We build own-label flying toys for two retail chains, and their buyers ask for a lower price every spring. Next they want a ready-to-fly camera quadcopter for people who already own a small action camera and won't risk a costly drone. Plan on 50,000 a year. Factory cost has to be $34 or less without the handset and camera, and I'd like some of that left to give away in next year's talks.

The camera body is 59 × 41 × 21 mm and weighs up to 100 g. Its lens is 22.5 mm across, 16 mm right of the middle seen from the front and 7 mm above it, and makes the camera 30 mm deep. It should go in without tools, look level or anywhere down to 45 degrees (chosen before take-off), and stay 30 mm off the ground. I want 7.5 minutes of hover with it aboard. Full throttle should lift at least a fifth more than the whole weight, even late in the flight. Keep it under 700 g without the camera, 550 mm square over the turning propellers and 210 mm high. It has to work with our 2.4 GHz handset out to 100 m and with our charger, which is for two-cell lithium polymer packs (7.4 V, three-pin balance plug). Owners will carry spare packs, so changing one can't need tools.

These are beginners flying over grass in dry weather, so it will come down hard. Allow for a landing that puts 100 N through the body, a 20 N push low on the camera mount and a 40 N jab at the power button. A broken propeller or leg must be replaceable at home, one at a time, with a small screwdriver at most.

**Design reasoning**

**Lifting 100 g of camera for 7.5 minutes**

1. **The motors set a tighter weight limit than the brief.** I budget 600 g for the craft, so 700 g with the camera: 6.9 N, or 1.72 N a rotor. The motors of decision 3 lift 7.4 N at their rated torque. That is about 755 g in all, so a craft at the brief's 700 g would overload them in a hover.

2. **Propellers of 210 mm, on axes 205 mm from the centre.** Neighbouring axes are 290 mm apart, so the 550 mm limit would allow 260 mm propellers. For one blade shape, torque per newton of lift rises with diameter. I estimate 1.4 N and 23 mN m at 4,400 rpm for 210 mm, so a hover takes 23 × 1.72 / 1.4 = 28 mN m. At 260 mm it would take 35 mN m, more than the drive's rated 30.5. At 150 mm the ideal hover power rises by 210 / 150, or 40%, which the pack would have to supply.

3. **Brushed motors with one gear stage.** Brushless motors driving the propellers directly would last longer, but they need four speed controllers. The $34 aim speaks against them. A 20 mm brushed can motor is rated at 6 mN m, so it can't turn this propeller directly. Gears of 11 and 61 teeth give 5.5:1, and with 8% lost the rotor gets 6 × 5.55 × 0.92, or about 30.5 mN m.

4. **A two-cell pack of 2,000 mAh.** A hover draws about 92 W, and 92 W × 0.125 h = 11.5 Wh, or 78% of the pack's 14.8 Wh. A 1,500 mAh pack holds only 11.1 Wh.

**A body that is also four arms**

5. **Two ABS shells form the body, arms and motor pods.** A centre box with tube arms would need a joint at both ends of each arm. The shells are 1.4 mm thick and meet at a 1 mm lip. Sixteen screws from below close them, and eight longer ones pass through the pod cups into the upper shell. Full lift puts only 2.6 N × 47 mm = 0.12 N m on the arm's narrowest section, so crashes are the real load. Dry-weather use allows open slots for motor cooling.

6. **Legs are separate.** Moulded into the shell, one broken leg would scrap the largest piece. Each leg has a 14 × 10 × 13 mm spigot and one screw, driven up through a well in the leg. A cemented insert closes its channel into a tube. With 25 N on each foot, the spigot's root sees 25 N × 62 mm / 260 mm³ = 6 MPa.

**Keeping fine gears on centre beside a hot motor**

7. **One frame holds the motor and both bearings.** In a hover each motor loses about 6 W (4.0² × 0.25, plus 0.5 A × 4.5 V). Seats in the ABS shells would tie the 14.4 mm gear centres to a large part that softens sooner. The frame is PA6-GF30. Its 683 bearings sit 34 mm apart between centres, with the wheel's middle 4.5 mm below the lower one.

8. **Brass pinion, acetal wheel, run dry.** Tooth force at full throttle is 42 mN m / 12.2 mm = 3.4 N. Lift presses the wheel's hub against the lower bearing's inner ring, after 0.2 mm of end float.

9. **A hexagon drives the propeller.** The stainless shaft has a 6 mm hexagon, so the screwed cap needn't carry drive torque. An O-ring squeezed by a fifth is there to keep the cap from shaking loose, which needs a vibration test. The hexagon's corners measure 6.9 mm and pass the upper shell's 7.5 mm hole.

**A camera that snaps in and tilts by hand**

10. **A cradle on a friction hinge.** Only about 55 g remains before the motors pass their rated torque, which leaves no room for a powered gimbal; the price doesn't either. The camera slides in from behind, lens first, until two claws snap behind it and hold it against foam. An M3 screw, lock nut and wave washer squeeze the hinge. The tongue stops on the hanger at 0 and 45°.

**Twenty-three amps, a swelling pack and a small board**

11. **The pack leaves through the tail.** Its bay is 36 mm wide and leaves 1.6 mm above the 19 mm pack for swelling. A foam pad on the door holds the pack forward. The mated power connector lies on a shelf above and is drawn out of the doorway to be parted. Its rating is 15 A, 30 A peak, against 12 to 13 A in a hover and 4 × 5.7 = 23 A at full throttle, which must therefore be kept short.

12. **One control board on silicone washers.** It sits 60 mm square in the middle. Each arm carries a motor pair and a lamp pair; the motor pair crosses over where the rotor turns clockwise. A 31 mm quarter-wave aerial stays inside the plastic shells.

13. **The button's push goes into the shell.** It passes through the switch and its board to grooved posts, and by webs to the battery bay's wall.

**Making it at 50,000 a year**

- Injection moulding pays for every plastic piece; four-off pieces run at 200,000.
- ABS: shells, pod cups, hub caps, legs and inserts, button surround, board base, door, hanger and cradle. The shells' skin has 3° of draft at the rim, most ribs and bosses 0.6°.
- PP: propellers. PC: lenses and button. TPE: feet. PA6-GF30: drive frames. Acetal: wheels.
- Pinions are turned from brass bar and hobbed. Shafts are cold headed, rolled and ground.
- Foam pads are die cut. The three kinds of circuit board are assembled by machine.
- Bought: motors, bearings, pack, connectors, aerial, tactile switch, hinge pin, O-rings, washers, screws and nut.

**Assembly and service**

1. On the bench, press bearings into each frame, pass the shaft down from above, press on the wheel from below, and screw in the motor with its pinion.
2. Fit the button, switch board, lenses and lamp boards to the lower shell, then the four drives.
3. Screw down the board base and control board. Plug in the leads and lay them in the arms.
4. Close the shells and screw on the pod cups.
5. Slide in the pack, connect it and fit the door with its pin.
6. Fit propellers and caps, legs, then hanger and cradle.

For a drive repair, the propellers, pod cups and upper shell come off. A pack change needs only the latch and the connector.

**Check against the brief**

- Size: met, 500 mm square (limit 550) and 188 mm high (limit 210).
- Mass: to be weighed; estimated at 600 g.
- Hover, 7.5 minutes: to be tested; calculated at 78% of the pack.
- Lift: to be tested. At 6.8 V the rotors turn at about 5,560 rpm (5.2 V + 5.0 A × 0.33 Ω) and lift about 9 N, 1.3 times the weight.
- Camera fit: size met, with 41.2 mm between floor and bridge and a 24 mm lens window. Snapping strains the claws about 1.7% (1.5 × 2 × 3 / 23²), so a cycling test must show whether they need lengthening.
- Tilt: range met; grip in flight to be tested.
- Ground clearance: met, 36.8 mm against 30 at the worst tilt, about 12°.
- Tool-free pack change: met, by latch and connector; where the balance lead lies in the bay is to be tested.
- Charger: met, with a two-cell 7.4 V pack and its three-pin balance lead, not yet drawn.
- Radio range: to be tested; matching your handset needs its protocol from you.
- 100 N landing: to be tested, especially on one leg, where the spigot's root sees 24 MPa; its socket and screw have still to be worked out.
- 20 N on the mount: to be tested. It puts about 20 × 48.5 / 5.5 = 180 N on the tilt stop; the stress where the tongue meets the 2.4 mm bridge must be calculated.
- 40 N on the button: to be tested. The switch takes it all; unless that is rated for 40 N, the button needs its own stop.
- Home repair: met; a cap turned by hand, or one screw.
- Cost: not costed, so the $34 and the margin for your talks stay open until parts and moulds are priced. Brushed motors, a hand-set tilt and shells that double as arms serve it.

The weak spots are unresolved. Rated motor torque leaves only 8% over hover weight, so the motors run hot, and their brushes wear; measured pod temperature and brush life will decide whether they must be larger. The rigid camera mount passes vibration to the picture; it needs soft mounts, which aren't in the model yet. The front legs stand about 40° and 55° off the lens axis, so a wide picture shows them; your buyers must say whether that will do.

design.py (build123d, millimetres) builds the pieces and their assembly, and ends with product, the parts list, where each made piece names the folder of its shop programs. Its other words: bodies: what moves as one, the first standing still; joins: how the copies of a body hold; joints: a tree, each at 0 in the pose drawn; after: joints that move first; holds_by: the pair that keeps a setting, or hand, or load; stops: copies that meet at the end of a range; couples: gears, screws, belts and cables; cables: drawn only; order: each copy with the way it comes from, and how far; show: about six seconds of the product at work; comes_out: pulls right out; slack: loose by nature, but captive; limbs: a latch, tab or flap that bends as part of its piece; yearly: how many are made in a year; spec: the ratings, loads, sizes and flows of such a product; drives: what moves each axis; tools: tool points with their payload; balances: it walks, flies, swims or balances. Part 1 of 2:

FILE: design.py
"""Camera quadcopter: two moulded shells, four geared brushed drives, a lithium pack and a tilting camera cradle."""
import functools
import math
from bisect import bisect

from build123d import *


# ---- Airframe. The nose looks along -y. On an arm, u runs outward from the centre and v across it.
REACH = 205  # centre to rotor axis
ARMS = (315, 45, 135, 225)  # front left, rear left, rear right, front right
SEAM = 139  # where the shells meet
BELLY = 100
WALL = 1.4
DRAFT = 0.6  # ribs, bosses and bores
RIM_DRAFT = 3  # textured skin
RIB = 1.1
LIP, LIP_INSET, LIP_WALL = 1, 1.6, 0.9
DECK = SEAM + LIP  # the bosses of both shells meet here
POD_R, POD_TOP, POD_CROWN = 21.5, 164.5, 1.2
RIM = [(39, 39), (46, 32.7), (55, 27), (66, 22), (80, 18), (100, 15.2), (120, 13.5), (140, 12.5), (158, 12.3), (170, 13.2), (181, 15.8), (191, 19.3), (198, 21), (REACH, POD_R)]  # u, v
FAN = [(39, 0), (43, 1.5), (48, 8), (55, 22), (66, 46), (80, 72), (100, 98), (120, 120), (160, 160), (180, 183), (195, 200), (REACH, REACH)]  # a section's u at the rim and at the crest
# Crests: u, height, and as shares of the section: upright flank, width of the crown, fall of the crown.
RIDGE = [(0, 165, 0.35, 0.5, 0), (30, 164.5, 0.35, 0.5, 0.03), (65, 162.5, 0.42, 0.52, 0.17), (95, 159.5, 0.45, 0.55, 0.24), (130, 155.5, 0.45, 0.55, 0.27),
         (158, 153.5, 0.45, 0.55, 0.27), (172, 155.5, 0.45, 0.58, 0.24), (184, 161, 0.45, 0.63, 0.18), (194, 166.5, 0.44, 0.68, 0.13), (REACH, 170.5, 0.43, 0.7, 0.1)]
KEEL = [(0, 80, 0.22, 0.62, 0), (25, 86, 0.22, 0.58, 0), (43, 100, 0.25, 0.5, 0), (53, 111.5, 0.3, 0.45, 0), (72, 120.5, 0.35, 0.45, 0), (95, 125, 0.4, 0.5, 0),
        (130, 128.5, 0.45, 0.55, 0), (158, 130, 0.45, 0.55, 0), (176, 131.5, 0.5, 0.65, 0), (REACH, 131.5, 0.6, 0.8, 0)]
STATIONS = 36  # sections along half an arm

# ---- Vents and windows
VENTS, VENT_PITCH, VENT_WIDTH, VENT_LENGTH, VENT_SLANT, VENT_CLOSING = 4, 6, 2.3, 6, 124, 0.75
FLANK_VENT, KEEL_VENT = (83, 13.1), (76, 11.6)  # u, v of the first slot
POD_SLOTS = [(178.5, 0), (188.5, 0), (181.5, 5.3), (181.5, -5.3), (191, 5.8), (191, -5.8)]
POD_SLOT = (8, 1.9)
POD_WINDOWS, POD_WINDOW_R, POD_WINDOW = (50, -50, 97, -97), 20.4, (5, 3.6)
GUARD_SLOT_ANGLE, GUARD_SLOT_HEIGHT = 48, 4
SHAFT_HOLE = 7.5
GATE_PIN_D, GATE_PIN_AT = 3.2, (3, 6, SEAM - 0.1)  # the upper shell is fed here, so that its skin has no scar

# ---- Thread-forming screws, 2 mm
PILOT, CLEAR, BOSS, WELL, SEAT = 1.6, 2.3, 4.6, 4.8, 1.5
SHELL_SCREWS = [(62, 16, 150), (111, 9, 148)]  # u, v, top of the pilot
ARM_RIBS = [(62, 154, 128), (111, 150, 136)]  # u, edge of the upper rib, edge of the lower rib
NECK_RIB, WIRE_WAY = 168, 7
POD_SCREW_R, POD_SCREWS, POD_PILOT_TOP = 17.5, (73, -73), 149

# ---- Pod cup
CUP_TOP, CUP_BOTTOM, CUP_R, CUP_NOSE_R, CUP_NOSE, CUP_WALL, CUP_DRAFT, CUP_ROUND = 131, 119, 15.5, 13.5, 12.5, 1.2, 4, 3.5
CUP_SLOTS, CUP_SLOT = (0, 50, -50), (4.4, 5, 3)  # round the nose, where the motor's cooling air leaves
CUP_WINDOW_Z, CUP_WINDOW_HEIGHT = 128, 2
CUP_WINDOWS = [(90, 4, 9), (-90, -4, 9), (0, 7, 3), (0, -7, 3)]  # the way it looks, offset to its left, length
CUP_LIP = 1.5

# ---- Drive: one spur stage of 5.5 to 1
MODULE, PINION_TEETH, GEAR_TEETH, SHIFT = 0.4, 11, 61, 0.35
PINION_THINNING, GEAR_THINNING = 0.03, 0.11  # backlash, enough for 0.15 of error in the centres
CENTRES = MODULE * (PINION_TEETH + GEAR_TEETH) / 2
GEAR_Z, GEAR_FACE, GEAR_WEB, GEAR_HUB, GEAR_RIM, GEAR_BORE = 121, 4, 1.4, 6.4, 20.4, 2.32
PINION_Z, PINION_LENGTH, PINION_BORE = 120.8, 4.8, 2
MOTOR_D, MOTOR_FLATS, MOTOR_LENGTH, MOTOR_BOSS, MOTOR_SHAFT, MOTOR_SCREWS = 20, 15, 27, 6, 2, 12  # can of size 132
MOTOR_KNURL = 2.06  # knurls are drawn at their mean diameter; their crests stand 0.15 more
MOTOR_TAG = (3.5, 23)  # solder tags: v, height on the can
FRAME_Z, FRAME_PLATE, FRAME_WALL, MOTOR_GAP = 126, 1.5, 1.2, 0.45
FRAME_DRAFT, FRAME_CHEEKS = 1, (10, 15, 4)  # the cheeks, from the rotor axis: where they start to fall and where they end; their height there
MOTOR_Z = FRAME_Z + FRAME_PLATE
FRAME_EAR_R, FRAME_EARS, TUBE_D, TUBE_BORE, TUBE_TOP = 16.5, (0, 118, -118), 9.2, 5.6, 163
BEARING_BORE, BEARING_D, BEARING_W, BEARING_RING, BEARING_PRESS = 3, 7, 3, 4.3, 0.04  # ball bearing 683
SHAFT_Z, SHAFT_TOP, COLLAR_D, KNURL_D, THREAD_LENGTH = GEAR_Z, 184.7, 4, 2.4, 7
END_FLOAT = 0.2  # the gear stops on the shaft's shoulder, so that neither the press nor heat loads the balls
KNURL_LENGTH = FRAME_Z - END_FLOAT - SHAFT_Z
HEX_FLATS, HEX_HEIGHT, HEX_DEPTH, HUB_PLAY = 6, 2.2, 2, 0.1  # the shaft's hexagon seats and drives the propeller

# ---- Propeller, with z from the hub's underside
PROP_Z, PROP_R, HUB_D, HUB_HEIGHT, SPIGOT_D, SPIGOT_HEIGHT = 170, 105, 12, 4.5, 7.6, 3
BLADE_PLAN = [(0, 5.5), (PROP_R, 5), (PROP_R, -8.5), (19, -20), (2.5, -5), (0, -5)]
BLADE_ROOT = (0, (6, 3.8), (-23, -6), 1.2, 2)  # x, leading edge (y, z), trailing edge (y, z), camber, thickness
BLADE_TIP = (PROP_R + 1, (5.5, 4), (-9, 1.3), 0.5, 1.25)
BLADE_EDGE, TIP_ROUND = 0.75, 3
PROP_ANGLES = (51.5, 139.5, 45, 139.5)
LOCK_RING, LOCK_GAP = (5, 1.5), 1.2  # an O-ring, captive in the cap and squeezed by a fifth, keeps it from shaking loose
CAP_Z, CAP_SKIRT = PROP_Z + HUB_HEIGHT, SPIGOT_HEIGHT + LOCK_GAP
CAP_PROFILE = [(5.9, 0), (5.45, 4), (4.2, 8), (2.6, 11.3), (1.2, 13)]
CAP_HEIGHT, CAP_RIBS, CAP_RIB, CAP_THREAD, CAP_HOLE = 13.4, 6, (0.55, 1), 6.8, 7.4

# ---- Leg: z, inner u, outer u, half width. The channel's rim is an arc through LEG_ARC.
LEG = [(9, 116, 127, 4.6), (20, 112.8, 124, 5), (40, 105.3, 116.5, 5.6), (60, 94.7, 107.3, 6.1), (76, 82, 97.5, 6.4), (87, 69, 90, 6.6),
       (93, 61, 86, 6.7), (99, 56.5, 82, 6.75), (105, 54.8, 77.5, 6.8), (111, 54, 72, 6.85)]
LEG_ARC = [(121.5, 9), (101, 60), (65.5, 111)]
ANKLE, LEG_TOP = LEG[0][0], LEG[-1][0]
LEG_WALL, INSERT_MARGIN, INSERT_TOP, INSERT_END, CHANNEL_END = 1.3, 0.6, 78.7, [(116, 22), (131, 11)], (119, 14.5)
LEG_PEGS, PEG_D, PEG_LENGTH, PEG_PLAY = [(91, 73), (109.5, 40)], 2, 2.9, 0.2  # u, z of the seat
SPIGOT_U, LEG_SPIGOT, SPIGOT_CORNER, SPIGOT_ROOT, SPIGOT_PLAY = 63, (14, 10, 13), 3, 0.6, 0.15
LEG_POCKETS = [(SPIGOT_U, 8.5, 5, LEG_TOP + LEG_SPIGOT[2] - SEAT), (SPIGOT_U + 0.3, 9.8, 6.8, 107), (71.3, 3, 6, 105.5), (73.5, 7.6, 6.6, 100.5)]  # u, length, width, top
FOOT_PEG = (122, 7, 5, 6)  # u, length, width, depth
FOOT_STRETCH, FOOT_RING = 0.4, 0.25
FOOT = [(0, 125, 8.1, 8.1), (2, 125, 8.8, 8.8), (4.5, 124, 7.8, 7.6), (7, 122.3, 6.2, 5.5), (ANKLE, 121.6, 5.7, 4.9)]  # z, u, half length, half width

# ---- Lamps under the arms
LAMP_U, LENS, LENS_BOTTOM, LENS_SEAT, LENS_FLANGE, LENS_WALL = 141, (26, 7), 128, 136, 1, 1.1
LAMP_BOARD, LAMP_SCREWS, LAMP_PADS = (42, 9.5, 1), 36, (-8.5, 1.3)
LAMP_Z = LENS_SEAT + LENS_FLANGE

# ---- Power button on the nose
NOSE_Z, NOSE_FRONT, NOSE, NOSE_BORE = 129.5, -58.5, (12.3, 7.8), (10.5, 6)
SWITCH_BOARD_Y, SWITCH_BOARD, SWITCH_BOARD_Z = -43.7, (35, 20, 1.2), 120
SWITCH, SWITCH_PLUNGER, SWITCH_TRAVEL = (6, 3.5), (3.4, 0.8), 0.3  # tactile switch 6 x 6 x 4.3
SWITCH_PADS = [(-3, 6.5), (0, 6.5), (3, 6.5)]
NOSE_LENGTH = SWITCH_BOARD_Y - NOSE_FRONT
NOSE_STEP, NOSE_EAR, BUTTON_PLAY, BUTTON_FLOAT = 9, (15, 7, 1.4), 0.2, 0.4

# ---- Battery bay and door
PACK, PACK_FRONT, PACK_TAB = (34.5, 82, 19), -28, (16, 5.5, 0.3)  # two cells 903475 with their tabs, protection board and wrap
PACK_Z, PACK_BACK = BELLY + WALL, PACK_FRONT + PACK[1]
BAY_HALF, BAY_TOP, BAY_BACK = 18, 122, 51.5  # the roof leaves the cells 8% to swell
TAIL, TAIL_HALF, DOORWAY_TOP = 60, 20, 135
DOOR_HALF, DOOR_TOP, DOOR_RIB, DOOR_SWING = 19.4, 137, 34, 180
PAD_CORNER = 1.5  # of the foam pads
DOOR_PAD, DOOR_PAD_Z = (20, 12, 8), 112  # foam, squeezed by a quarter: it stops the pack, loads the latch and throws the door open
HINGE_Y, HINGE_Z, HINGE_R, HINGE_PIN, KNUCKLE, LUG = TAIL + WALL, 98.3, 2.3, (2, 30), (8, 12), (12.2, 15)
HINGE_KNURL = 2.14
LATCH_Y, LATCH_Z, LATCH_R, LATCH_WALL, LATCH_WIDTH, LATCH_BARB, LATCH_SWING = 50.5, 128.8, 3.3, 1.6, 10, 1, 8
LATCH_WINDOW, LATCH_TAB, LATCH_LIP = (55.4, 58.3), 5.5, 1.2  # the window in the lintel, from y to y; the tab stands out of the door and ends in a lip
POWER_PLUG, POWER_PLUG_BODY, POWER_PLUG_NOSE, POWER_SOCKET = (10.2, 5.2), 8, 4.5, 9  # XT30
POWER_PLUG_AT, POWER_PITCH, PIGTAIL_PULL = (-2, 43.5), 5, 35  # the mated pair lies on a shelf over the pack, and is drawn out of the doorway to be parted
POWER_WIRE, POWER_BEND = 2.3, 7

# ---- Control board and its base
BOARD, BOARD_Z, BOARD_CORNER, BOARD_SCREW = (60, 1.2), 131, 4, (26, 8)
BASE_PLATE, BASE_SCREWS = 2, [(x, y) for x in (-23, 23) for y in (-19, 19)]
SHELF = BAY_TOP + BASE_PLATE
RELIEF, RELIEF_Y, RELIEF_NOTCH = (16, 1.6, 142.5), 32.5, 2  # a wall whose notches pinch the pigtail: width, thickness, top
WASHER = (5, 1, 0.8)  # diameter, free and squeezed height
MOTOR_SOCKET_AT, LAMP_SOCKET_AT = (22.5, 22.5), (12.8, 26)  # for the rear left arm; they repeat at each quarter turn
SWITCH_SOCKET_AT, SUPPLY_PADS, AERIAL_PAD = (0, -26), [(-3, 25.5), (3, 25.5)], (27.5, -1)
MOTOR_SOCKET, LAMP_SOCKET, SWITCH_SOCKET = (7.9, 8.5, 9.4, 3.96), (5.9, 4.5, 6, 2), (7.9, 4.5, 6, 2)  # JST VH and PH: length, width, height, pitch
PLUG_GRIP, PLUG_PRESS = 2.5, 0.09
AERIAL = (0.8, 31, 16, 4)  # wire, length, height, bend

# ---- Camera cradle
CAMERA = (59, 41, 21)  # it takes the body of a HERO3 or HERO4 action camera, whose lens is 22.5 across
TILT_Y, TILT_Z, TILT_R, TILT_RANGE, TILT_HOLE, TONGUE, FORK = 4, 91.5, 4.8, 45, 3.2, 4, 2.5
TILT_WASHER, WAVE_GAP = (7, 0.5), 0.55  # ISO 7089 M3; a wave washer keeps the fork squeezed as the plastic settles
HANGER, HANGER_SCREWS, HANGER_PEG = (54, 24, 3), 46, (-7.5, 4)
CRADLE, CRADLE_FRONT, CRADLE_BOTTOM, CRADLE_WALL = (64, 46), -7.5, 38, 2
CRADLE_HOLES, CRADLE_HOLE, LENS_WINDOW = [(-22, 49), (22, 49), (7, 57)], 2.6, (16, 68.3, 24)
CAMERA_PAD, CAMERA_PADS, CAMERA_GAP = (14, 10, 3), [(-13, 74), (13, 48)], 2  # foam, squeezed by a third, presses the camera against the barbs
CRADLE_DEPTH, CRADLE_SHELF, CAMERA_PLAY = CAMERA_GAP + CAMERA[2], 50, 0.2
CLAW_Z, CLAW_WIDTH, CLAW_WALL, CLAW_PRESS, CLAW_BARB, CLAW_RAMP = 58, 16, 2, 0.4, 2.6, 8

BOTTOM = (Align.CENTER, Align.CENTER, Align.MIN)
TOP = (Align.CENTER, Align.CENTER, Align.MAX)


def slope(degrees):
    return math.tan(math.radians(degrees))


def polar(radius, degrees, u=0):
    return u + radius * math.cos(math.radians(degrees)), radius * math.sin(math.radians(degrees))


def level(z, toward=1):
    return Plane((0, 0, z), x_dir=(1, 0, 0), z_dir=(0, 0, math.copysign(1, toward)))


def taper(length, width, tip, root, corner=0.0, angle=DRAFT):
    """A rib, pad or core along z, of that size at its tip and drafted toward its root."""
    with BuildPart() as feature:
        with BuildSketch(level(tip, root - tip)):
            if 2 * corner == width:
                SlotOverall(length, width)
            elif corner:
                RectangleRounded(length, width, corner)
            else:
                Rectangle(length, width)
        extrude(amount=abs(root - tip))
        draft(feature.faces().sort_by(Axis.Z)[1:-1], level(tip, tip - root), angle)
    return feature.part


def post(d, tip, root, angle=DRAFT):
    """A boss or core pin along z, of diameter d at its tip."""
    return Solid.make_cone(d / 2 + abs(tip - root) * slope(angle), d / 2, abs(tip - root), level(root, tip - root))


def pilot(mouth, floor, d=PILOT, lead=0.3, angle=DRAFT):
    """A cored hole of diameter d at its mouth, which has a lead-in."""
    way = math.copysign(1, floor - mouth)
    with BuildPart() as hole:
        with BuildSketch(Plane.XZ):
            Polygon((0, mouth), (d / 2 + lead, mouth), (d / 2, mouth + way * lead), (d / 2 - (abs(floor - mouth) - lead) * slope(angle), floor), (0, floor), align=None)
        revolve()
    return hole.part


def seat(mouth, floor, d, lead=0.25):
    """A straight bore that fits, with a lead-in."""
    return pilot(mouth, floor, d, lead, 0)


def eased(rows, x):
    """The row at x, on smooth curves through the table that never overshoot it."""
    steps = [b[0] - a[0] for a, b in zip(rows, rows[1:])]
    rates = [[(v - u) / h for u, v in zip(a, b)] for a, b, h in zip(rows, rows[1:], steps)]
    inner = [[2 * p * q / (p + q) if p * q > 0 else 0 for p, q in zip(a, b)] for a, b in zip(rates, rates[1:])]
    slopes = [[r / 2 for r in rates[0]], *inner, [r / 2 for r in rates[-1]]]
    k = min(max(bisect([r[0] for r in rows], x) - 1, 0), len(steps) - 1)
    t, h = (x - rows[k][0]) / steps[k], steps[k]
    return [(1 + 2 * t) * (1 - t) ** 2 * a + t * (1 - t) ** 2 * h * p + t * t * (3 - 2 * t) * b + t * t * (t - 1) * h * q
            for a, b, p, q in zip(rows[k], rows[k + 1], slopes[k], slopes[k + 1])][1:]


def arm_body(crest, wall=0.0, inset=None, rim_z=SEAM):
    """A quarter of the X, from the centre to a pod and from the rim to a crest; with wall, the room inside it. Its sides are lofted, its end revolved."""
    rim, sections = Edge.make_spline(RIM, [(1, -1), (1, 0)]), []
    for k in range(STATIONS + 1):
        place, outward = rim @ (k / STATIONS), (rim % (k / STATIONS)).cross(Vector(0, 0, -1))
        u, = eased(FAN, place.X)
        top, upright, crown, fall = eased(crest, u)
        rise = (eased(crest, min(u + 2, REACH))[0] - eased(crest, max(u - 2, 0))[0]) / 4
        top -= math.copysign(wall * math.hypot(1, rise, 2 * fall), top - SEAM)
        foot, peak, high = place - outward * (inset or wall) + Vector(0, 0, rim_z), Vector(u, 0, top), top - rim_z
        run = Vector(foot.X - u, foot.Y, 0)
        flank = foot + Vector(0, 0, upright * high) - run.normalized() * abs(upright * high) * slope(RIM_DRAFT)
        sections.append(Edge.make_bezier(foot, flank, peak + run * crown - Vector(0, 0, fall * high), peak))
    side = Shell.make_loft([Wire([s]) for s in sections]).faces()[0]
    waist, centre = sections[0], Vector(0, 0, rim_z)
    mitre = Face(Wire([waist, Edge.make_line(waist @ 1, centre), Edge.make_line(centre, waist @ 0)]))
    skin = Shell([side, mitre, side.mirror(Plane.XZ), mitre.mirror(Plane.XZ), Face.revolve(sections[-1], -180, Axis((REACH, 0, 0), (0, 0, 1)))])
    outline = Wire([e for e in skin.edges() if e.length > 1 and abs((e @ 0.5).Z - rim_z) < 0.001])
    return Solid(Shell([*skin.faces(), Face(outline)])).fix()


def cross(arm):
    """Four like quarters, joined on their mitres."""
    mitred = lambda face: all(abs(v.X - abs(v.Y)) < 0.001 for v in face.vertices())
    faces = [face for face in arm.faces() if not mitred(face)]
    return Solid(Shell([face.moved(Rot(0, 0, a)) for a in ARMS for face in faces])).fix()


def core_of(crest, depth):
    """The whole X, less that depth of its skin: ribs and bosses are trimmed to it."""
    return cross(arm_body(crest, depth, rim_z=SEAM + math.copysign(0.2, SEAM - crest[0][1])))


def pod_crown(drop=0.0):
    """What is cut off a pod to give its crowned top."""
    top, r = POD_TOP - drop, 19
    with BuildPart() as cutter:
        with BuildSketch(Plane.XZ):
            with BuildLine():
                TangentArc((0, top), (r, top - POD_CROWN), tangent=(1, 0))
                Polyline((r, top - POD_CROWN), (r, top + 10), (0, top + 10), (0, top))
            make_face()
        revolve()
    return cutter.part.moved(Pos(REACH, 0) * Rot(0, 0, 90))


def gills(first, tip, root):
    """Four slanted slots in each flank of an arm."""
    with BuildPart() as slots:
        with Locations(*[Location((first[0] + k * VENT_PITCH, s * (first[1] - k * VENT_CLOSING)), s * VENT_SLANT) for k in range(VENTS) for s in (1, -1)]):
            add(taper(VENT_LENGTH - 0.4, VENT_WIDTH - 0.4, tip, root, 0.6, 1.5))
    return slots.part


def upper_openings():
    """The vents and windows of one arm of the upper shell."""
    with BuildPart() as openings:
        add(gills(FLANK_VENT, SEAM + 3, POD_TOP))
        with Locations(*POD_SLOTS):
            add(taper(POD_SLOT[0] - 0.4, POD_SLOT[1] - 0.2, 152, POD_TOP + 2, 0.6, 1.5))
        with Locations(*[Location(polar(POD_WINDOW_R, a, REACH), a) for a in POD_WINDOWS]):
            add(taper(*POD_WINDOW, SEAM + 8, POD_TOP, 0.5, 1.5))
        with Locations((REACH, 0, TUBE_TOP - 1)):
            Cylinder(SHAFT_HOLE / 2, 5, align=BOTTOM)
    return openings.part


def guard_slot():
    """The notch in a pod's rim that takes the tab of an optional guard."""
    with BuildPart() as slot:
        with BuildSketch(level(SEAM - 1)):
            Polygon(*[polar(r, s * GUARD_SLOT_ANGLE, REACH) for r, s in ((POD_R - 3, 1), (POD_R - 3, -1), (POD_R + 14, -1), (POD_R + 14, 1))], align=None)
        extrude(amount=GUARD_SLOT_HEIGHT + 1, taper=3)
    return slot.part


def upper_room():
    """The room inside one arm of the upper shell."""
    roof = POD_TOP + 5
    with BuildPart() as fittings:  # bosses and ribs
        for u, v, _ in SHELL_SCREWS:
            with Locations((u, v), (u, -v)):
                add(post(BOSS, DECK, roof))
            with Locations((u, v + 6), (u, -v - 6)):
                add(taper(RIB, 12, DECK + 0.5, roof))
        for u, edge, _ in ARM_RIBS:
            with Locations((u, 0)):
                add(taper(RIB, 36, edge, roof))
        with Locations(*[Location(polar(POD_SCREW_R, a, REACH), a) for a in POD_SCREWS]):
            with Locations((2, 0)):
                add(taper(BOSS + 4, BOSS, DECK, roof, BOSS / 2))
        with Locations((REACH, 0)):
            add(post(TUBE_D + 2.8, TUBE_TOP - 2.5, roof))
            add(seat(TUBE_TOP - 2.5, TUBE_TOP + 0.3, TUBE_D + 0.45), mode=Mode.SUBTRACT)
    with BuildPart() as room:
        add(arm_body(RIDGE, WALL, rim_z=SEAM - 0.5))
        add(pod_crown(WALL), mode=Mode.SUBTRACT)
        add(fittings.part, mode=Mode.SUBTRACT)
    return room.part


def upper_pilots():
    with BuildPart() as pilots:
        for u, v, top in SHELL_SCREWS:
            with Locations((u, v), (u, -v)):
                add(pilot(DECK, top))
        with Locations(*[polar(POD_SCREW_R, a, REACH) for a in POD_SCREWS]):
            add(pilot(DECK, POD_PILOT_TOP))
    return pilots.part


def roof_fittings():
    """Two ribs that hold the switch board down, and the gate pin."""
    with BuildPart() as ribs:
        with Locations(*[(s * 10, SWITCH_BOARD_Y + SWITCH_BOARD[2] / 2) for s in (1, -1)]):
            add(taper(RIB, 6, SWITCH_BOARD_Z + SWITCH_BOARD[1] + 0.3, POD_TOP))
        with Locations(GATE_PIN_AT[:2]):
            add(post(GATE_PIN_D, GATE_PIN_AT[2], POD_TOP))
    return ribs.part & core_of(RIDGE, WALL / 2)


def make_upper_shell():
    with BuildPart() as arm:
        add(arm_body(RIDGE))
        add(pod_crown(), mode=Mode.SUBTRACT)
        add(upper_room(), mode=Mode.SUBTRACT)
        add([upper_openings(), guard_slot(), upper_pilots()], mode=Mode.SUBTRACT)
    with BuildPart() as shell:
        add(cross(arm.part))
        add(roof_fittings())
    return shell.part


def egg(inset=0.0, nose_inset=None):
    """The plan of a pod cup, round the rotor axis."""
    r, nose = CUP_R - inset, CUP_NOSE_R - (nose_inset or inset)
    side = 90 + math.degrees(math.asin((r - nose) / CUP_NOSE))
    with BuildSketch() as plan:
        with BuildLine():
            front = ThreePointArc(polar(r, -side), (r, 0), polar(r, side))
            back = ThreePointArc(polar(nose, side, -CUP_NOSE), (-CUP_NOSE - nose, 0), polar(nose, -side, -CUP_NOSE))
            Line(front @ 1, back @ 0)
            Line(back @ 1, front @ 0)
        make_face()
    return plan.sketch


def pod_opening():
    """The way through the lower shell for a drive's gear and motor."""
    with BuildPart() as opening:
        with BuildSketch(level(DECK + 0.2, -1)):
            with Locations((REACH, 0)):
                add(egg(2.22, 1.07))
        extrude(amount=DECK - CUP_TOP + CUP_LIP + 0.7, taper=DRAFT)
    return opening.part


def bay_room():
    """The battery bay from its floor up, and the pilots round it."""
    with BuildPart() as bay:
        with Locations((0, (PACK_FRONT - 0.1 + BAY_BACK) / 2)):
            add(taper(2 * BAY_HALF, BAY_BACK - PACK_FRONT + 0.1, PACK_Z, SEAM - 2, 0.5))
        with Locations(*BASE_SCREWS):
            add(pilot(BAY_TOP, BAY_TOP - 7.5))
    return bay.part


def doorway():
    """The opening in the tail. It widens outward, and its sill runs into the bay's floor without a step."""
    with BuildPart() as opening:
        with Locations(Plane.XZ):
            with Locations((0, (PACK_Z + DOORWAY_TOP) / 2)):
                add(taper(2 * BAY_HALF, DOORWAY_TOP - PACK_Z, -BAY_BACK, -TAIL - 1))
    return opening.part


def latch_window():
    with BuildPart() as window:
        with Locations((0, sum(LATCH_WINDOW) / 2)):
            add(taper(LATCH_WIDTH + 1, LATCH_WINDOW[1] - LATCH_WINDOW[0], DOORWAY_TOP, SEAM))
    return window.part


def lower_pockets():
    """What is cored into one arm of the lower shell from outside."""
    length, width, depth = LEG_SPIGOT
    with BuildPart() as pockets:
        add(gills(KEEL_VENT, SEAM - 1.5, LEG_TOP + 4))
        for u, v, _ in SHELL_SCREWS:
            with Locations((u, v), (u, -v)):
                add(post(WELL, DECK - SEAT, LEG_TOP + 3))
        with Locations((SPIGOT_U, 0)):
            add(taper(length + SPIGOT_PLAY, width + SPIGOT_PLAY, LEG_TOP + depth + 0.25, LEG_TOP - 1, SPIGOT_CORNER))
            add(post(BOSS, LEG_TOP + depth, LEG_TOP + depth + 1), mode=Mode.SUBTRACT)  # the spigot is drawn against this seat
            add(taper(length + 0.3, width + 0.3, LEG_TOP + 0.7, LEG_TOP - 0.2, SPIGOT_CORNER, 35))
            add(pilot(LEG_TOP + depth, LEG_TOP + depth + 7.2))
        with Locations(*[polar(POD_SCREW_R, a, REACH) for a in POD_SCREWS]):
            add(post(CLEAR, DECK, CUP_TOP - 1))
    return pockets.part


def lower_holes():
    """What is cored into one arm of the lower shell from inside."""
    with BuildPart() as holes:
        add(pod_opening())
        with Locations(*[(u, s * v, DECK) for u, v, _ in SHELL_SCREWS for s in (1, -1)]):
            Cylinder(CLEAR / 2, SEAT, align=TOP)
        with Locations(*[polar(FRAME_EAR_R, a, REACH) for a in FRAME_EARS]):
            add(pilot(DECK, DECK - 5.3))
        with Locations((LAMP_U, 0)):
            add(taper(*LENS, LENS_BOTTOM - 2, LENS_SEAT + 0.5, LENS[1] / 2))
            with GridLocations(LAMP_SCREWS, 0, 2, 1):
                add(pilot(LAMP_Z, LAMP_Z - 5.6))
    return holes.part


def lower_outside():
    """One arm of the lower shell before it is hollowed."""
    with BuildPart() as pads:  # the leg's pad, the cup's collar and its screw bosses
        with Locations((SPIGOT_U, 0)):
            add(taper(LEG[-1][2] - LEG[-1][1], 2 * LEG[-1][3] - 0.4, LEG_TOP, SEAM - 10, 4.5, 4))
        with BuildSketch(level(SEAM - 2, -1)):
            with Locations((REACH, 0)):
                add(egg(-(SEAM - 2 - CUP_TOP) * slope(CUP_DRAFT)))
        extrude(amount=SEAM - 2 - CUP_TOP, taper=CUP_DRAFT)
        with Locations(*[Location(polar(POD_SCREW_R - 1.5, a, REACH), a) for a in POD_SCREWS]):
            add(taper(BOSS + 3, BOSS, CUP_TOP, SEAM - 0.5, BOSS / 2, 2))
        with BuildSketch(level(CUP_TOP, -1)):
            with Locations((REACH, 0)):
                Circle(CUP_R - CUP_WALL - 0.15)
                Rectangle(2 * CUP_R, 2 * CUP_R, align=(Align.MIN, Align.CENTER), mode=Mode.INTERSECT)
        extrude(amount=CUP_LIP, taper=CUP_DRAFT + 2)
    with BuildPart() as arm:
        add(arm_body(KEEL))
        split(bisect_by=level(BELLY))
        extrude(arm_body(RIDGE, LIP_INSET).faces().sort_by(Axis.Z)[0], LIP, dir=(0, 0, 1))
        add(pads.part)
    return arm.part


def lower_room():
    """The room inside one arm of the lower shell."""
    length, width, depth = LEG_SPIGOT
    floor = BELLY - 2
    with BuildPart() as fittings:  # bosses and ribs
        for u, v, _ in SHELL_SCREWS:
            with Locations((u, v), (u, -v)):
                add(post(WELL + 2.4, DECK + 1, floor))
        for u, _, edge in ARM_RIBS:
            with Locations((u, 0)):
                add(taper(RIB, 32, edge, floor))
        with Locations(*[(NECK_RIB, s * (WIRE_WAY / 2 + 6)) for s in (1, -1)]):
            add(taper(RIB, 12, DECK + 1, LEG_TOP))
        with Locations((SPIGOT_U, 0)):
            add(taper(length + 3.4, width + 3.4, LEG_TOP + depth + WALL + 0.25, floor, SPIGOT_CORNER + 1.6))
            add(post(BOSS, LEG_TOP + depth + 8.4, floor))
        with Locations((LAMP_U, 0)):
            add(taper(LENS[0] + 2.6, LENS[1] + 2.6, LENS_SEAT, LEG_TOP, LENS[1] / 2 + 1.3))
            with GridLocations(LAMP_SCREWS, 0, 2, 1):
                add(post(BOSS, LAMP_Z, LEG_TOP))
        with Locations(*[Location(polar(POD_SCREW_R + 2, a, REACH), a) for a in POD_SCREWS], *[Location(polar(FRAME_EAR_R + 2, a, REACH), a) for a in FRAME_EARS]):
            add(taper(BOSS + 4, BOSS, DECK + 1, CUP_TOP - 2, BOSS / 2))
    with BuildPart() as room:
        add(arm_body(KEEL, WALL, LIP_INSET + LIP_WALL, DECK + 0.3))
        split(bisect_by=level(BELLY + WALL))
        add(fittings.part, mode=Mode.SUBTRACT)
    return room.part


def hull_fittings():
    """What the middle of the lower shell has beyond its skin."""
    floor = BELLY + WALL / 2
    with BuildPart() as fittings:  # walls of the bay, bosses and the switch board's guides
        with Locations((0, (PACK_FRONT + BAY_BACK) / 2)):
            add(taper(2 * BAY_HALF + 2.6, BAY_BACK - PACK_FRONT + 2.8, BAY_TOP, floor))
        for x, y, top in (*[(x, y, BAY_TOP) for x, y in BASE_SCREWS], *[(s * HANGER_SCREWS / 2, 0, BELLY + 8.5) for s in (1, -1)]):
            with Locations((x, y)):
                add(post(BOSS - 0.4, top, floor))
            with Locations((x - math.copysign(3, x), y)):
                add(taper(4, RIB, top - 0.5, floor))
        add(switch_guides())
    with BuildPart() as additions:
        with Locations((0, TAIL - 15)):  # the bay's tail
            add(taper(2 * TAIL_HALF, 32, BELLY, SEAM, 0, 1))
        add(core_of(KEEL, WALL / 2), mode=Mode.SUBTRACT)
        add(fittings.part & core_of(KEEL, WALL / 3))
        split(bisect_by=Plane.XZ.offset(-TAIL))
        for s in (1, -1):  # hinge lugs
            with BuildSketch(Plane.YZ.offset(s * LUG[0])):
                with BuildLine():
                    Polyline((HINGE_Y, HINGE_Z + HINGE_R), (TAIL - 7, HINGE_Z + HINGE_R), (HINGE_Y - HINGE_R, HINGE_Z - HINGE_R), (HINGE_Y, HINGE_Z - HINGE_R))
                    ThreePointArc((HINGE_Y, HINGE_Z - HINGE_R), (HINGE_Y + HINGE_R, HINGE_Z), (HINGE_Y, HINGE_Z + HINGE_R))
                make_face()
                with Locations((HINGE_Y, HINGE_Z)):
                    Circle(HINGE_PIN[0] / 2 + 0.025, mode=Mode.SUBTRACT)
            extrude(amount=s * (LUG[1] - LUG[0]), dir=(1, 0, 0))
        with Locations((0, HANGER_PEG[0])):  # it locates the camera hanger
            add(post(HANGER_PEG[1] - 0.2, HINGE_Z - HINGE_R, floor, 1))
    return additions.part


def hanger_pilots():
    with BuildPart() as pilots:
        with GridLocations(HANGER_SCREWS, 0, 2, 1):
            add(pilot(BELLY, BELLY + 7.2))
    return pilots.part


def make_lower_shell():
    with BuildPart() as arm:
        add(lower_outside())
        add(lower_room(), mode=Mode.SUBTRACT)
        add(lower_pockets(), mode=Mode.SUBTRACT)
        add(lower_holes(), mode=Mode.SUBTRACT)
    with BuildPart() as shell:
        add(cross(arm.part))
        add(hull_fittings())
        add(bay_room(), mode=Mode.SUBTRACT)
        add(doorway(), mode=Mode.SUBTRACT)
        add([hanger_pilots(), nose_window(), latch_window()], mode=Mode.SUBTRACT)
    return shell.part


def nose_window():
    with BuildPart() as window:
        with BuildSketch(Plane.XZ.offset(-SWITCH_BOARD_Y + NOSE_EAR[2] + 0.2)):
            with Locations((0, NOSE_Z)):
                Ellipse(NOSE[0] + 0.3, NOSE[1] + 0.3)
        extrude(amount=NOSE_LENGTH + 5)
    return window.part


def switch_guides():
    """Two grooved posts: the surround's ears bear on their front cheeks, and the switch board drops in behind."""
    half, thick, top, root = SWITCH_BOARD[0] / 2, SWITCH_BOARD[2], SEAM - 2, BELLY + WALL / 2
    lean = (top - SWITCH_BOARD_Z) * slope(DRAFT)
    front, back = SWITCH_BOARD_Y - NOSE_EAR[2] - lean, SWITCH_BOARD_Y + thick + lean
    with BuildPart() as guides:
        with Locations((half - 1.3, front - RIB / 2)):
            add(taper(5.4, RIB, top, root))
        with Locations((half + 0.35 + RIB / 2, (front + back) / 2)):
            add(taper(RIB, back - front + 1.6, top, root))
        with Locations((half - 0.1, back + RIB / 2 + 0.05)):
            add(taper(3, RIB, top, root))
        with Locations((half - 0.4, (front + back) / 2)):
            add(taper(2, back - front + 1, SWITCH_BOARD_Z, root))
        with Locations((half, (back + PACK_FRONT) / 2)):  # a web to the bay's wall takes the finger's push
            add(taper(RIB, PACK_FRONT - back - 1.2, BAY_TOP - 0.3, root))
        mirror(about=Plane.YZ)
    return guides.part


def cup_slots():
    with BuildPart() as slots:
        with Locations(*[Location(polar(CUP_NOSE_R - 1.5, 180 + a, -CUP_NOSE), a) for a in CUP_SLOTS]):
            add(taper(*CUP_SLOT, -1, 0.6, 2))
    return slots.part


def cup_window(way, side, length):
    with BuildPart() as window:
        with BuildSketch(Plane.YZ.offset(CUP_R - 6)):
            with Locations((side, CUP_WINDOW_Z - CUP_BOTTOM)):
                RectangleRounded(length, CUP_WINDOW_HEIGHT, 0.5)
        extrude(amount=2 * CUP_R)
    return window.part.moved(Rot(0, 0, way))


def make_pod_cup():
    height = CUP_TOP - CUP_BOTTOM
    with BuildPart() as room:
        with BuildSketch(level(height, -1)):
            add(egg(CUP_WALL))
        extrude(amount=height - CUP_WALL, taper=CUP_DRAFT)
        fillet(room.edges().group_by(Axis.Z)[0], CUP_ROUND - CUP_WALL)
    with BuildPart() as cup:
        with BuildSketch(level(height, -1)):
            add(egg())
        extrude(amount=height, taper=CUP_DRAFT)
        fillet(cup.edges().group_by(Axis.Z)[0], CUP_ROUND)
        with Locations(*[Location(polar(POD_SCREW_R - 1.5, a), a) for a in POD_SCREWS]):
            add(taper(BOSS + 3, BOSS, height - CUP_WALL, height, BOSS / 2, 2))
        add(room.part, mode=Mode.SUBTRACT)
        with Locations(*[(*polar(POD_SCREW_R, a), height) for a in POD_SCREWS]):
            Hole(CLEAR / 2, CUP_WALL + 0.1)
        add([cup_slots(), *(cup_window(*each) for each in CUP_WINDOWS)], mode=Mode.SUBTRACT)
    return cup.part


def can_section(grow=0.0):
    """The motor's can: round, with two flats."""
    with BuildSketch() as section:
        Circle(MOTOR_D / 2 + grow)
        Rectangle(MOTOR_FLATS + 2 * grow, 2 * MOTOR_D, mode=Mode.INTERSECT)
    return section.sketch


def holder_section(grow=0.0):
    """The room round the motor, which runs up to the bearing tube: air passes between the can's flat and the tube."""
    with BuildSketch() as section:
        with Locations((-CENTRES, 0)):
            Circle(MOTOR_D / 2 + MOTOR_GAP + grow)
        with Locations((grow - TUBE_D / 2 - 0.4, 0)):
            Rectangle(2 * MOTOR_D, 2 * MOTOR_D, align=(Align.MAX, Align.CENTER), mode=Mode.INTERSECT)
    return section.sketch


def motor_pocket():
    """The motor's room, and the fall of the holder's cheeks, which leaves most of the can in the open."""
    top, deck = DECK + FRAME_PLATE + 0.5 - FRAME_Z, DECK - FRAME_Z
    start, end, low = FRAME_CHEEKS
    with BuildPart() as pocket:
        with BuildSketch(level(top, -1)):
            add(holder_section())
        extrude(amount=top - FRAME_PLATE, taper=FRAME_DRAFT)
        with BuildSketch(Plane.XZ):
            Polygon((-start, top), (-3 * CENTRES, top), (-3 * CENTRES, low), (-end, low), (-start, deck), align=None)
        extrude(amount=2 * MOTOR_D, both=True)
    return pocket.part


def make_drive_frame():
    deck, top = DECK - FRAME_Z, TUBE_TOP - FRAME_Z
    waist = TUBE_D + 2 * (top - deck) * slope(DRAFT)
    with BuildPart() as frame:
        with BuildSketch(level(deck, -1)) as holder:  # one with the tube over its whole height, it keeps the gears' centres
            add(holder_section(FRAME_WALL))
            with Locations((-FRAME_CHEEKS[1] - 0.5, 0)):
                Rectangle(MOTOR_D, 2 * MOTOR_D, align=(Align.MIN, Align.CENTER), mode=Mode.INTERSECT)
        extrude(amount=deck, taper=FRAME_DRAFT)
        add(post(waist - 2 * deck * slope(DRAFT), 0, deck))
        add(post(TUBE_D, top, deck))
        with BuildSketch():
            with Locations((-CENTRES, 0)):
                add(can_section(-0.5))
        extrude(amount=FRAME_PLATE)
        with BuildSketch(level(deck)):
            add(holder.sketch_local)
            for a in FRAME_EARS:
                with Locations(Location(polar(FRAME_EAR_R / 2, a), a)):
                    SlotCenterToCenter(FRAME_EAR_R, BOSS + 0.4)
        extrude(amount=FRAME_PLATE)
        for a in FRAME_EARS[:1]:
            with BuildSketch(Plane.XZ.rotated((0, 0, a)).offset(-RIB / 2)):
                Polygon((TUBE_D / 2 - 0.5, deck + 1), (FRAME_EAR_R - 3, deck + 1), (TUBE_D / 2 - 0.5, deck + 4.5), align=None)
            extrude(amount=RIB)
        add(motor_pocket(), mode=Mode.SUBTRACT)
        with Locations((-CENTRES, 0, FRAME_PLATE)):
            Hole(MOTOR_BOSS / 2 + 0.05, FRAME_PLATE)
            with GridLocations(0, MOTOR_SCREWS, 1, 2):
                Hole(CLEAR / 2, FRAME_PLATE)
        for end, way in ((0, 1), (top, -1)):
            add(seat(end, end + way * BEARING_W, BEARING_D - BEARING_PRESS), mode=Mode.SUBTRACT)
            add(post(TUBE_BORE - 0.2, deck, end), mode=Mode.SUBTRACT)
        with Locations(*[(*polar(FRAME_EAR_R, a), deck + FRAME_PLATE) for a in FRAME_EARS]):
            Hole(CLEAR / 2, FRAME_PLATE)
    return frame.part


def spur(teeth, shift, thinning):
    """An involute wheel of 20 degrees, with a tooth on +x."""
    pitch = MODULE * teeth / 2
    base, tip, root = pitch * math.cos(math.radians(20)), pitch + MODULE * (1 + shift), pitch - MODULE * (1.25 - shift)
    involute = lambda r: math.tan(a := math.acos(min(base / r, 1))) - a
    half = lambda r: math.degrees((MODULE * (math.pi / 2 + 2 * shift * slope(20)) - thinning) / (2 * pitch) + involute(pitch) - involute(r))
    radii, edges = (root, (max(root, base) + tip) / 2, tip), []
    for k in range(teeth):
        a = 360 * k / teeth
        up, down = [polar(r, a - half(r)) for r in radii], [polar(r, a + half(r)) for r in radii[::-1]]
        edges += [Edge.make_three_point_arc(*up), Edge.make_line(up[-1], down[0]), Edge.make_three_point_arc(*down),
                  Edge.make_line(down[-1], polar(root, a + 360 / teeth - half(root)))]
    return Face(Wire(edges))


def make_main_gear():
    nose = KNURL_LENGTH
    with BuildPart() as gear:
        extrude(spur(GEAR_TEETH, -SHIFT, GEAR_THINNING), GEAR_FACE)
        for face, way in ((0, 1), (GEAR_FACE, -1)):
            with BuildSketch(level(face, way)):
                Circle(GEAR_RIM / 2)
                Circle(GEAR_HUB / 2, mode=Mode.SUBTRACT)
            extrude(amount=(GEAR_FACE - GEAR_WEB) / 2, mode=Mode.SUBTRACT)
        with BuildSketch(Plane.XZ):  # in flight the nose bears on the lower bearing's inner ring
            Polygon((0, GEAR_FACE), (GEAR_HUB / 2, GEAR_FACE), (BEARING_RING / 2, nose), (0, nose), align=None)
        revolve()
        add(seat(nose, 0, GEAR_BORE, 0.1), mode=Mode.SUBTRACT)
        with PolarLocations((GEAR_RIM + GEAR_HUB) / 4, 6):
            Cylinder(2, GEAR_FACE, align=BOTTOM, mode=Mode.SUBTRACT)
    return gear.part


def make_pinion():
    with BuildPart() as pinion:
        extrude(spur(PINION_TEETH, SHIFT, PINION_THINNING), PINION_LENGTH)
        add(seat(PINION_LENGTH, 0, PINION_BORE), mode=Mode.SUBTRACT)
    return pinion.part


def make_rotor_shaft():
    collar, hub, top = TUBE_TOP - SHAFT_Z, PROP_Z + HEX_DEPTH - SHAFT_Z, SHAFT_TOP - SHAFT_Z
    r, knurl = BEARING_BORE / 2, KNURL_D / 2
    with BuildPart() as shaft:
        with BuildSketch(Plane.XZ):
            Polygon((0, 0), (knurl - 0.3, 0), (knurl, 0.3), (knurl, KNURL_LENGTH), (r, KNURL_LENGTH), (r, collar), (COLLAR_D / 2, collar), (COLLAR_D / 2, hub),
                    (r, hub), (r, top - 0.4), (r - 0.4, top), (0, top), align=None)
        revolve()
        with BuildSketch(level(hub, -1)):
            RegularPolygon(HEX_FLATS / 2, 6, major_radius=False)
        extrude(amount=HEX_HEIGHT)
    return shaft.part


def aerofoil(row, hand, side):
    """Points along the upper (1) or lower (-1) face of a blade's section, or its camber line (0)."""
    x, lead, trail, camber, thick = row
    fullness = {0: 0, 0.12: 0.7, 0.35: 1, 0.7: 0.6, 1: 0}
    return [(x, hand * (lead[0] + t * (trail[0] - lead[0])), lead[1] + t * (trail[1] - lead[1]) + 4 * camber * t * (1 - t) + side * (BLADE_EDGE + f * (thick - BLADE_EDGE)) / 2)
            for t, f in fullness.items()]


def propeller(hand):
    """hand: 1 turns anticlockwise seen from above, -1 clockwise."""
    with BuildPart() as blade:
        sections = []
        for row in (BLADE_ROOT, BLADE_TIP):
            upper, lower = aerofoil(row, hand, 1), aerofoil(row, hand, -1)[::-1]
            sections.append(Face(Wire([Edge.make_spline(upper), Edge.make_line(upper[-1], lower[0]), Edge.make_spline(lower), Edge.make_line(lower[-1], upper[0])])))
        loft(sections, ruled=True)
        with BuildSketch() as plan:
            Polygon(*[(x, hand * y) for x, y in BLADE_PLAN], align=None)
            fillet(plan.vertices().group_by(Axis.X)[-1], TIP_ROUND)
            fillet(plan.vertices().sort_by(Axis.Y)[0 if hand > 0 else -1], TIP_ROUND / 2)
        extrude(amount=HUB_D, both=True, mode=Mode.INTERSECT)
    top = HUB_HEIGHT + SPIGOT_HEIGHT
    with BuildPart() as prop:
        Cylinder(HUB_D / 2, HUB_HEIGHT, align=BOTTOM)
        with PolarLocations(0, 2):
            add(blade.part)
        add(post(SPIGOT_D - 0.1, top, HUB_HEIGHT, 1))
        with BuildSketch():  # its floor is the seat
            RegularPolygon((HEX_FLATS + HUB_PLAY) / 2, 6, major_radius=False)
        extrude(amount=HEX_DEPTH, mode=Mode.SUBTRACT)
        chamfer(prop.edges(Select.LAST).filter_by(GeomType.LINE).group_by(Axis.Z)[0], 0.3)
        add(seat(HEX_DEPTH, top, BEARING_BORE + HUB_PLAY, 0.15), mode=Mode.SUBTRACT)
    return prop.part


def make_propeller_ccw():
    return propeller(1)


def make_propeller_cw():
    return propeller(-1)


def make_hub_cap():
    with BuildPart() as rib:
        with BuildSketch(Plane.XZ):
            with BuildLine():
                edge = Spline(*[(r + CAP_RIB[0], z) for r, z in CAP_PROFILE[:-1]])
                Polyline(edge @ 1, (1.6, CAP_PROFILE[-1][1] - 0.7), (1.6, 0), edge @ 0)
            make_face()
        extrude(amount=CAP_RIB[1], both=True)
        add(taper(2 * HUB_D, CAP_RIB[1], CAP_HEIGHT, 0, 0, 1), mode=Mode.INTERSECT)
    with BuildPart() as cap:
        with BuildSketch(Plane.XZ):
            with BuildLine():
                flank = Spline(*CAP_PROFILE)
                TangentArc((0, CAP_HEIGHT), flank @ 1, tangent=(1, 0))
                Polyline((0, CAP_HEIGHT), (0, 0), flank @ 0)
            make_face()
        revolve()
        with PolarLocations(0, CAP_RIBS, 180 / CAP_RIBS):
            add(rib.part)
        add(pilot(0, CAP_SKIRT, SPIGOT_D + 0.3, 0.25), mode=Mode.SUBTRACT)  # its skirt grips the lock ring
        with Locations((0, 0, CAP_SKIRT)):  # M3
            Cylinder(BEARING_BORE / 2, CAP_THREAD, align=BOTTOM, mode=Mode.SUBTRACT)
            Cylinder(1.25, CAP_HOLE, align=BOTTOM, mode=Mode.SUBTRACT)
    return cap.part


@functools.cache
def leg_arc():
    arc = Edge.make_three_point_arc(*LEG_ARC)
    return arc.arc_center.X, arc.arc_center.Y, arc.radius


def leg_body(wall=0.0):
    """The leg lofted through level sections, each a U toward the body and a crown outward; with wall, the room inside."""
    centre_u, centre_z, radius = leg_arc()
    low, high = (ANKLE + wall, 103) if wall else (ANKLE, LEG_TOP)
    sections, count = [], 24
    for z in (low + (high - low) * k / count for k in range(count + 1)):
        inner, outer, half = eased(LEG, z)
        before, after = eased(LEG, max(z - 2, ANKLE)), eased(LEG, min(z + 2, LEG_TOP))
        inner += wall * min(math.hypot(1, (after[0] - before[0]) / 4), 1.6)
        outer -= wall * math.hypot(1, (after[1] - before[1]) / 4)
        half, rim = half - wall, centre_u + math.sqrt(radius ** 2 - (z - centre_z) ** 2)
        heel, peak = inner + (rim - inner) / 5, outer + (outer - rim) / 3
        sections.append(Wire([Edge.make_bezier((rim, half, z), (heel, 0.95 * half, z), (inner, 0.7 * half, z), (inner, 0, z)),
                              Edge.make_bezier((inner, 0, z), (inner, -0.7 * half, z), (heel, -0.95 * half, z), (rim, -half, z)),
                              Edge.make_bezier((rim, -half, z), (peak, -0.7 * half, z), (peak, 0.7 * half, z), (rim, half, z))]))
    return Solid.make_loft(sections)


def insert_zone(margin=INSERT_MARGIN, gap=0.0):
    """The part of the leg's outer face that the insert makes up."""
    centre_u, centre_z, radius = leg_arc()
    (u0, z0), (u1, z1) = INSERT_END
    with BuildPart() as zone:
        with BuildSketch(Plane.XZ):
            Polygon((INSERT_TOP + gap + (LEG_TOP - z0) * slope(1), z0 + gap), (u0, z0 + gap), (u1, z1 + gap), (u1, LEG_TOP), (INSERT_TOP + gap, LEG_TOP), align=None)
            with Locations((centre_u, centre_z)):
                Circle(radius + margin, mode=Mode.SUBTRACT)
        extrude(amount=10, both=True)
    return zone.part


def channel_span():
    (end, floor), start = CHANNEL_END, INSERT_TOP + 2.2
    return taper(end - start, 20, floor, LEG_TOP, 0, 1).moved(Pos((start + end) / 2, 0))


def leg_pockets(grow=0.0):
    """Cored from below: the screw's well inside the spigot, and the pockets that keep the head's walls even."""
    with BuildPart() as pockets:
        for u, length, width, top in LEG_POCKETS:
            with Locations((u, 0)):
                add(taper(length + 2 * grow, width + 2 * grow, top + grow, LEG_TOP - 40, 1.2))
    return pockets.part


def make_leg():
    length, width, depth = LEG_SPIGOT
    with BuildPart() as channel:
        add(leg_body(LEG_WALL))
        add(channel_span(), mode=Mode.INTERSECT)
        for u, z in LEG_PEGS:
            with Locations((u, 0)):
                add(taper(PEG_D + 2, 20, z, z - 25), mode=Mode.SUBTRACT)
    with BuildPart() as leg:
        add(leg_body())
        with Locations((SPIGOT_U, 0)):
            add(taper(length, width, LEG_TOP + depth, LEG_TOP, SPIGOT_CORNER))
            add(taper(length, width, LEG_TOP + SPIGOT_ROOT + 0.2, LEG_TOP, SPIGOT_CORNER, 35))  # a flare at the root
        chamfer(leg.edges().group_by(Axis.Z)[-1], 0.4)
        with Locations((FOOT_PEG[0], 0)):
            add(taper(*FOOT_PEG[1:3], ANKLE - FOOT_PEG[3], ANKLE, 1.5))
        chamfer(leg.edges().group_by(Axis.Z)[0], 0.4)
        add(insert_zone(), mode=Mode.SUBTRACT)
        add(channel.part, mode=Mode.SUBTRACT)
        add(leg_pockets(), mode=Mode.SUBTRACT)
        with Locations((FOOT_PEG[0], 0)):
            add(taper(FOOT_PEG[1] - 2.6, FOOT_PEG[2] - 2.6, CHANNEL_END[1] - LEG_WALL, ANKLE - FOOT_PEG[3], 0.8), mode=Mode.SUBTRACT)
        with Locations((SPIGOT_U, 0, LEG_TOP + depth)):
            Hole(CLEAR / 2, SEAT + 0.1)
        for u, z in LEG_PEGS:
            with Locations((u, 0)):
                add(seat(z, z - PEG_LENGTH - 0.2, PEG_D), mode=Mode.SUBTRACT)
    return leg.part


def make_leg_insert():
    """Located by two pegs and cemented along its rims and ends, it closes the leg's channel to a tube five times as strong."""
    with BuildPart() as pegs:
        for u, z in LEG_PEGS:
            with Locations((u, 0)):
                add(post(PEG_D + 0.6, z, z + 25))
                add(Solid.make_cylinder((PEG_D - PEG_PLAY) / 2, PEG_LENGTH, level(z, -1)))
        add(leg_body(LEG_WALL / 2), mode=Mode.INTERSECT)
    with BuildPart() as insert:
        add(leg_body())
        add(leg_body(LEG_WALL), mode=Mode.SUBTRACT)
        add(insert_zone(gap=0.15), mode=Mode.INTERSECT)
        add(pegs.part)
    return insert.part

def make_foot():
    peg_u, length, width, depth = FOOT_PEG
    with BuildPart() as foot:
        for z, u, half_length, half_width in FOOT:
            with BuildSketch(level(z)):
                with Locations((u - peg_u, 0)):
                    Ellipse(half_length + 0.01, half_width)
        loft()
        add(taper(length - FOOT_STRETCH, width - FOOT_STRETCH, ANKLE - depth, ANKLE, 1.3), mode=Mode.SUBTRACT)
        with BuildSketch(level(ANKLE - depth / 2)):  # a ring that grips the peg
            RectangleRounded(length, width, 1.5)
            offset(amount=-FOOT_STRETCH / 2 - FOOT_RING, mode=Mode.SUBTRACT)
        extrude(amount=0.5, both=True)
        with Locations((FOOT[0][1] - peg_u + 4.2, 0)):  # a hollow in the sole
            add(taper(3, 7, 3.5, 0, 1.2, 5), mode=Mode.SUBTRACT)
    return foot.part


def make_lamp_lens():
    height = LENS_SEAT - LENS_BOTTOM
    length, width = LENS[0] - 0.2, LENS[1] - 0.2
    with BuildPart() as lens:
        add(taper(length, width, 0, height, width / 2))
        fillet(lens.edges().group_by(Axis.Z)[0], 1.5)
        with BuildSketch(level(height)):
            SlotOverall(LENS[0] + 2.6, LENS[1] + 2.6)
        extrude(amount=LENS_FLANGE)
        add(taper(length - 2 * LENS_WALL, width - 2 * LENS_WALL, LENS_WALL, height + LENS_FLANGE, (width - 2 * LENS_WALL) / 2), mode=Mode.SUBTRACT)
    return lens.part


def oval(half_width, half_height, tip, root):
    """An elliptical plug along z, of that size at its tip."""
    grow = abs(tip - root) * slope(1)
    return Solid.make_loft([Wire([Edge.make_ellipse(half_width + g, half_height + g, level(z))]) for z, g in ((tip, 0), (root, grow))], ruled=True)


def make_button_surround():
    """z runs from the switch board forward."""
    step = NOSE_LENGTH - NOSE_STEP
    with BuildPart() as surround:
        add(oval(*NOSE, NOSE_LENGTH, 0))
        chamfer(surround.edges().group_by(Axis.Z)[-1], 0.5)
        Box(2 * NOSE_EAR[0], *NOSE_EAR[1:], align=BOTTOM)
        add(oval(*NOSE_BORE, NOSE_LENGTH, step), mode=Mode.SUBTRACT)
        add(oval(NOSE_BORE[0] + 0.8, NOSE_BORE[1] + 0.8, step, 0), mode=Mode.SUBTRACT)
        with Locations((0, NOSE[1])):  # the switch and the lamps slide down through this gap
            add(taper(2 * NOSE_BORE[0] - 1, NOSE[1] + 2, step - 1.2, -1), mode=Mode.SUBTRACT)
    return surround.part


def make_button():
    """z runs from the switch board forward."""
    step, face, wall = NOSE_LENGTH - NOSE_STEP - BUTTON_FLOAT, NOSE_LENGTH + 0.8, 1.2
    half_width, half_height = NOSE_BORE[0] - BUTTON_PLAY, NOSE_BORE[1] - BUTTON_PLAY
    with BuildPart() as button:
        add(oval(half_width, half_height, face, step))
        fillet(button.edges().group_by(Axis.Z)[-1], 1.2)
        with BuildSketch(level(step, -1)):
            Ellipse(half_width + 0.8, half_height + 0.8)
        extrude(amount=1)
        add(oval(half_width - wall, half_height - wall, face - 1.4, step - 1), mode=Mode.SUBTRACT)
        add(post(2.6, SWITCH[1] + SWITCH_PLUNGER[1], face - 1))
    return button.part


def latch_plan():
    """The latch's width, drafted both ways from the middle of the door."""
    with BuildPart() as plan:
        with BuildSketch(Plane.XY.shift_origin((0, -WALL / 2, 0))):
            Trapezoid(LATCH_WIDTH, TAIL - LATCH_Y + 2 * LATCH_R, 90 - DRAFT, align=(Align.CENTER, Align.MIN))
            mirror(about=Plane.XZ)
        extrude(amount=POD_TOP - HINGE_Z)
    return plan.part


def make_battery_door():
    """The hinge is the x axis."""
    top, arm = DOOR_TOP - HINGE_Z, DOORWAY_TOP - HINGE_Z
    bend_y, bend_z, inner = LATCH_Y - HINGE_Y, LATCH_Z - HINGE_Z, LATCH_R - LATCH_WALL
    catch, under = LATCH_WINDOW[1] - HINGE_Y - 0.3, arm - LATCH_WALL
    outside, inside = [Vector(bend_y, bend_z) + polar(r, 115) for r in (LATCH_R, inner)]  # where the bend ends
    with BuildPart() as latch:  # a hairpin: a finger presses the tab down and draws the door out by its lip
        with BuildSketch(Plane.YZ):
            with BuildLine():
                ThreePointArc((bend_y, bend_z - LATCH_R), (bend_y - LATCH_R, bend_z), outside)
                Polyline(outside, (catch - 2.6, arm - 0.1), (catch - 0.8, arm + LATCH_BARB), (catch - 0.35, arm + LATCH_BARB), (catch, arm), (LATCH_TAB - 1.6, arm),
                         (LATCH_TAB - 1.2, arm + LATCH_LIP), (LATCH_TAB, arm + LATCH_LIP), (LATCH_TAB, under + 0.12), (catch - 2, under - 0.05), inside)
                ThreePointArc(inside, (bend_y - inner, bend_z), (bend_y, bend_z - inner + 0.12))
                Polyline((bend_y, bend_z - inner + 0.12), (-WALL, bend_z - inner), (-WALL, bend_z - LATCH_R - 0.12), (bend_y, bend_z - LATCH_R))
            make_face()
        extrude(amount=LATCH_WIDTH, both=True)
        add(latch_plan(), mode=Mode.INTERSECT)
    with BuildPart() as door:
        with BuildSketch(Plane.XZ) as plate:
            with Locations((0, HINGE_R + 0.4)):
                Rectangle(2 * DOOR_HALF, top - HINGE_R - 0.4, align=(Align.CENTER, Align.MIN))
            fillet(plate.vertices(), 2)
            with Locations((0, bend_z - inner)):
                Rectangle(LATCH_WIDTH + 2.4, top, align=(Align.CENTER, Align.MIN), mode=Mode.SUBTRACT)
        extrude(amount=WALL)
        for s in (1, -1):
            with BuildSketch(Plane.YZ.offset(s * KNUCKLE[0])):
                Circle(HINGE_R - 0.2)
                Polygon((-WALL, 0), (0, HINGE_Z - BELLY), (4, HINGE_Z - BELLY), (4, -0.3), (2.8, HINGE_R + 0.4), (0, DOOR_RIB), (-WALL, DOOR_RIB), align=None)  # the heel stops it at half a turn
                Circle(HINGE_PIN[0] / 2 + 0.1, mode=Mode.SUBTRACT)
            extrude(amount=s * (KNUCKLE[1] - KNUCKLE[0]), dir=(1, 0, 0))
        add(latch.part)
    return door.part


def foam_pad(length, width, thickness):  # self-adhesive
    with BuildPart() as pad:
        with BuildSketch():
            RectangleRounded(length, width, PAD_CORNER)
        extrude(amount=thickness)
    return pad.part


def make_door_pad():
    return foam_pad(*DOOR_PAD)


def make_camera_pad():
    return foam_pad(*CAMERA_PAD)


def board_screws():
    return [(Rot(0, 0, a) * Pos(*BOARD_SCREW)).position for a in (0, 90, 180, 270)]


def make_board_base():
    """It roofs the battery bay and carries the control board; its rear end is the shelf for the pack's connector."""
    front, back, stand = PACK_FRONT - 1.2, BAY_BACK - 0.3, BOARD_Z - WASHER[2] - BAY_TOP
    notch = BOARD_Z + BOARD[1] + POWER_BEND - POWER_WIRE / 2 - BAY_TOP
    with BuildPart() as base:
        with BuildSketch() as plate:
            with Locations((0, (front + back) / 2)):
                Rectangle(2 * BAY_HALF - 0.6, back - front)
            with Locations((0, (front + back - 6) / 2)):
                RectangleRounded(2 * BAY_HALF + 2.6, back - front - 6, 1.5)
            RectangleRounded(BOARD[0] - 1, 48, 4)
            fillet([v for v in plate.vertices() if abs(v.X) < BAY_HALF + 2 and abs(abs(v.Y) - 24) < 0.01], 3)
            with GridLocations(11, 12, 2, 3):
                SlotOverall(8, 4, rotation=90, mode=Mode.SUBTRACT)
            with Locations(*BASE_SCREWS):
                Circle(CLEAR / 2, mode=Mode.SUBTRACT)
        extrude(amount=BASE_PLATE)
        chamfer(base.edges().group_by(Axis.Y)[-1].sort_by(Axis.Z)[0], 0.9)  # it leads the pack in
        with Locations(*board_screws()):
            add(post(WASHER[0], stand, BASE_PLATE))
            add(pilot(stand, 1.2), mode=Mode.SUBTRACT)
        with Locations((0, RELIEF_Y)):
            add(taper(*RELIEF[:2], RELIEF[2] - BAY_TOP, BASE_PLATE))
        with Locations(*[(pad[0], RELIEF_Y) for pad in SUPPLY_PADS]):
            add(taper(RELIEF_NOTCH, 2 * RELIEF[1], notch, RELIEF[2] - BAY_TOP), mode=Mode.SUBTRACT)
        stop = POWER_PLUG_AT[1] - POWER_PLUG[1] / 2
        with Locations(*[(s * (RELIEF[0] - RIB - 4) / 2, (RELIEF_Y + stop) / 2) for s in (1, -1)]):  # two ribs brace the wall and stop the connector
            add(taper(RIB, stop - RELIEF_Y - 0.15, BASE_PLATE + POWER_PLUG[0] / 2, BASE_PLATE))
    return base.part
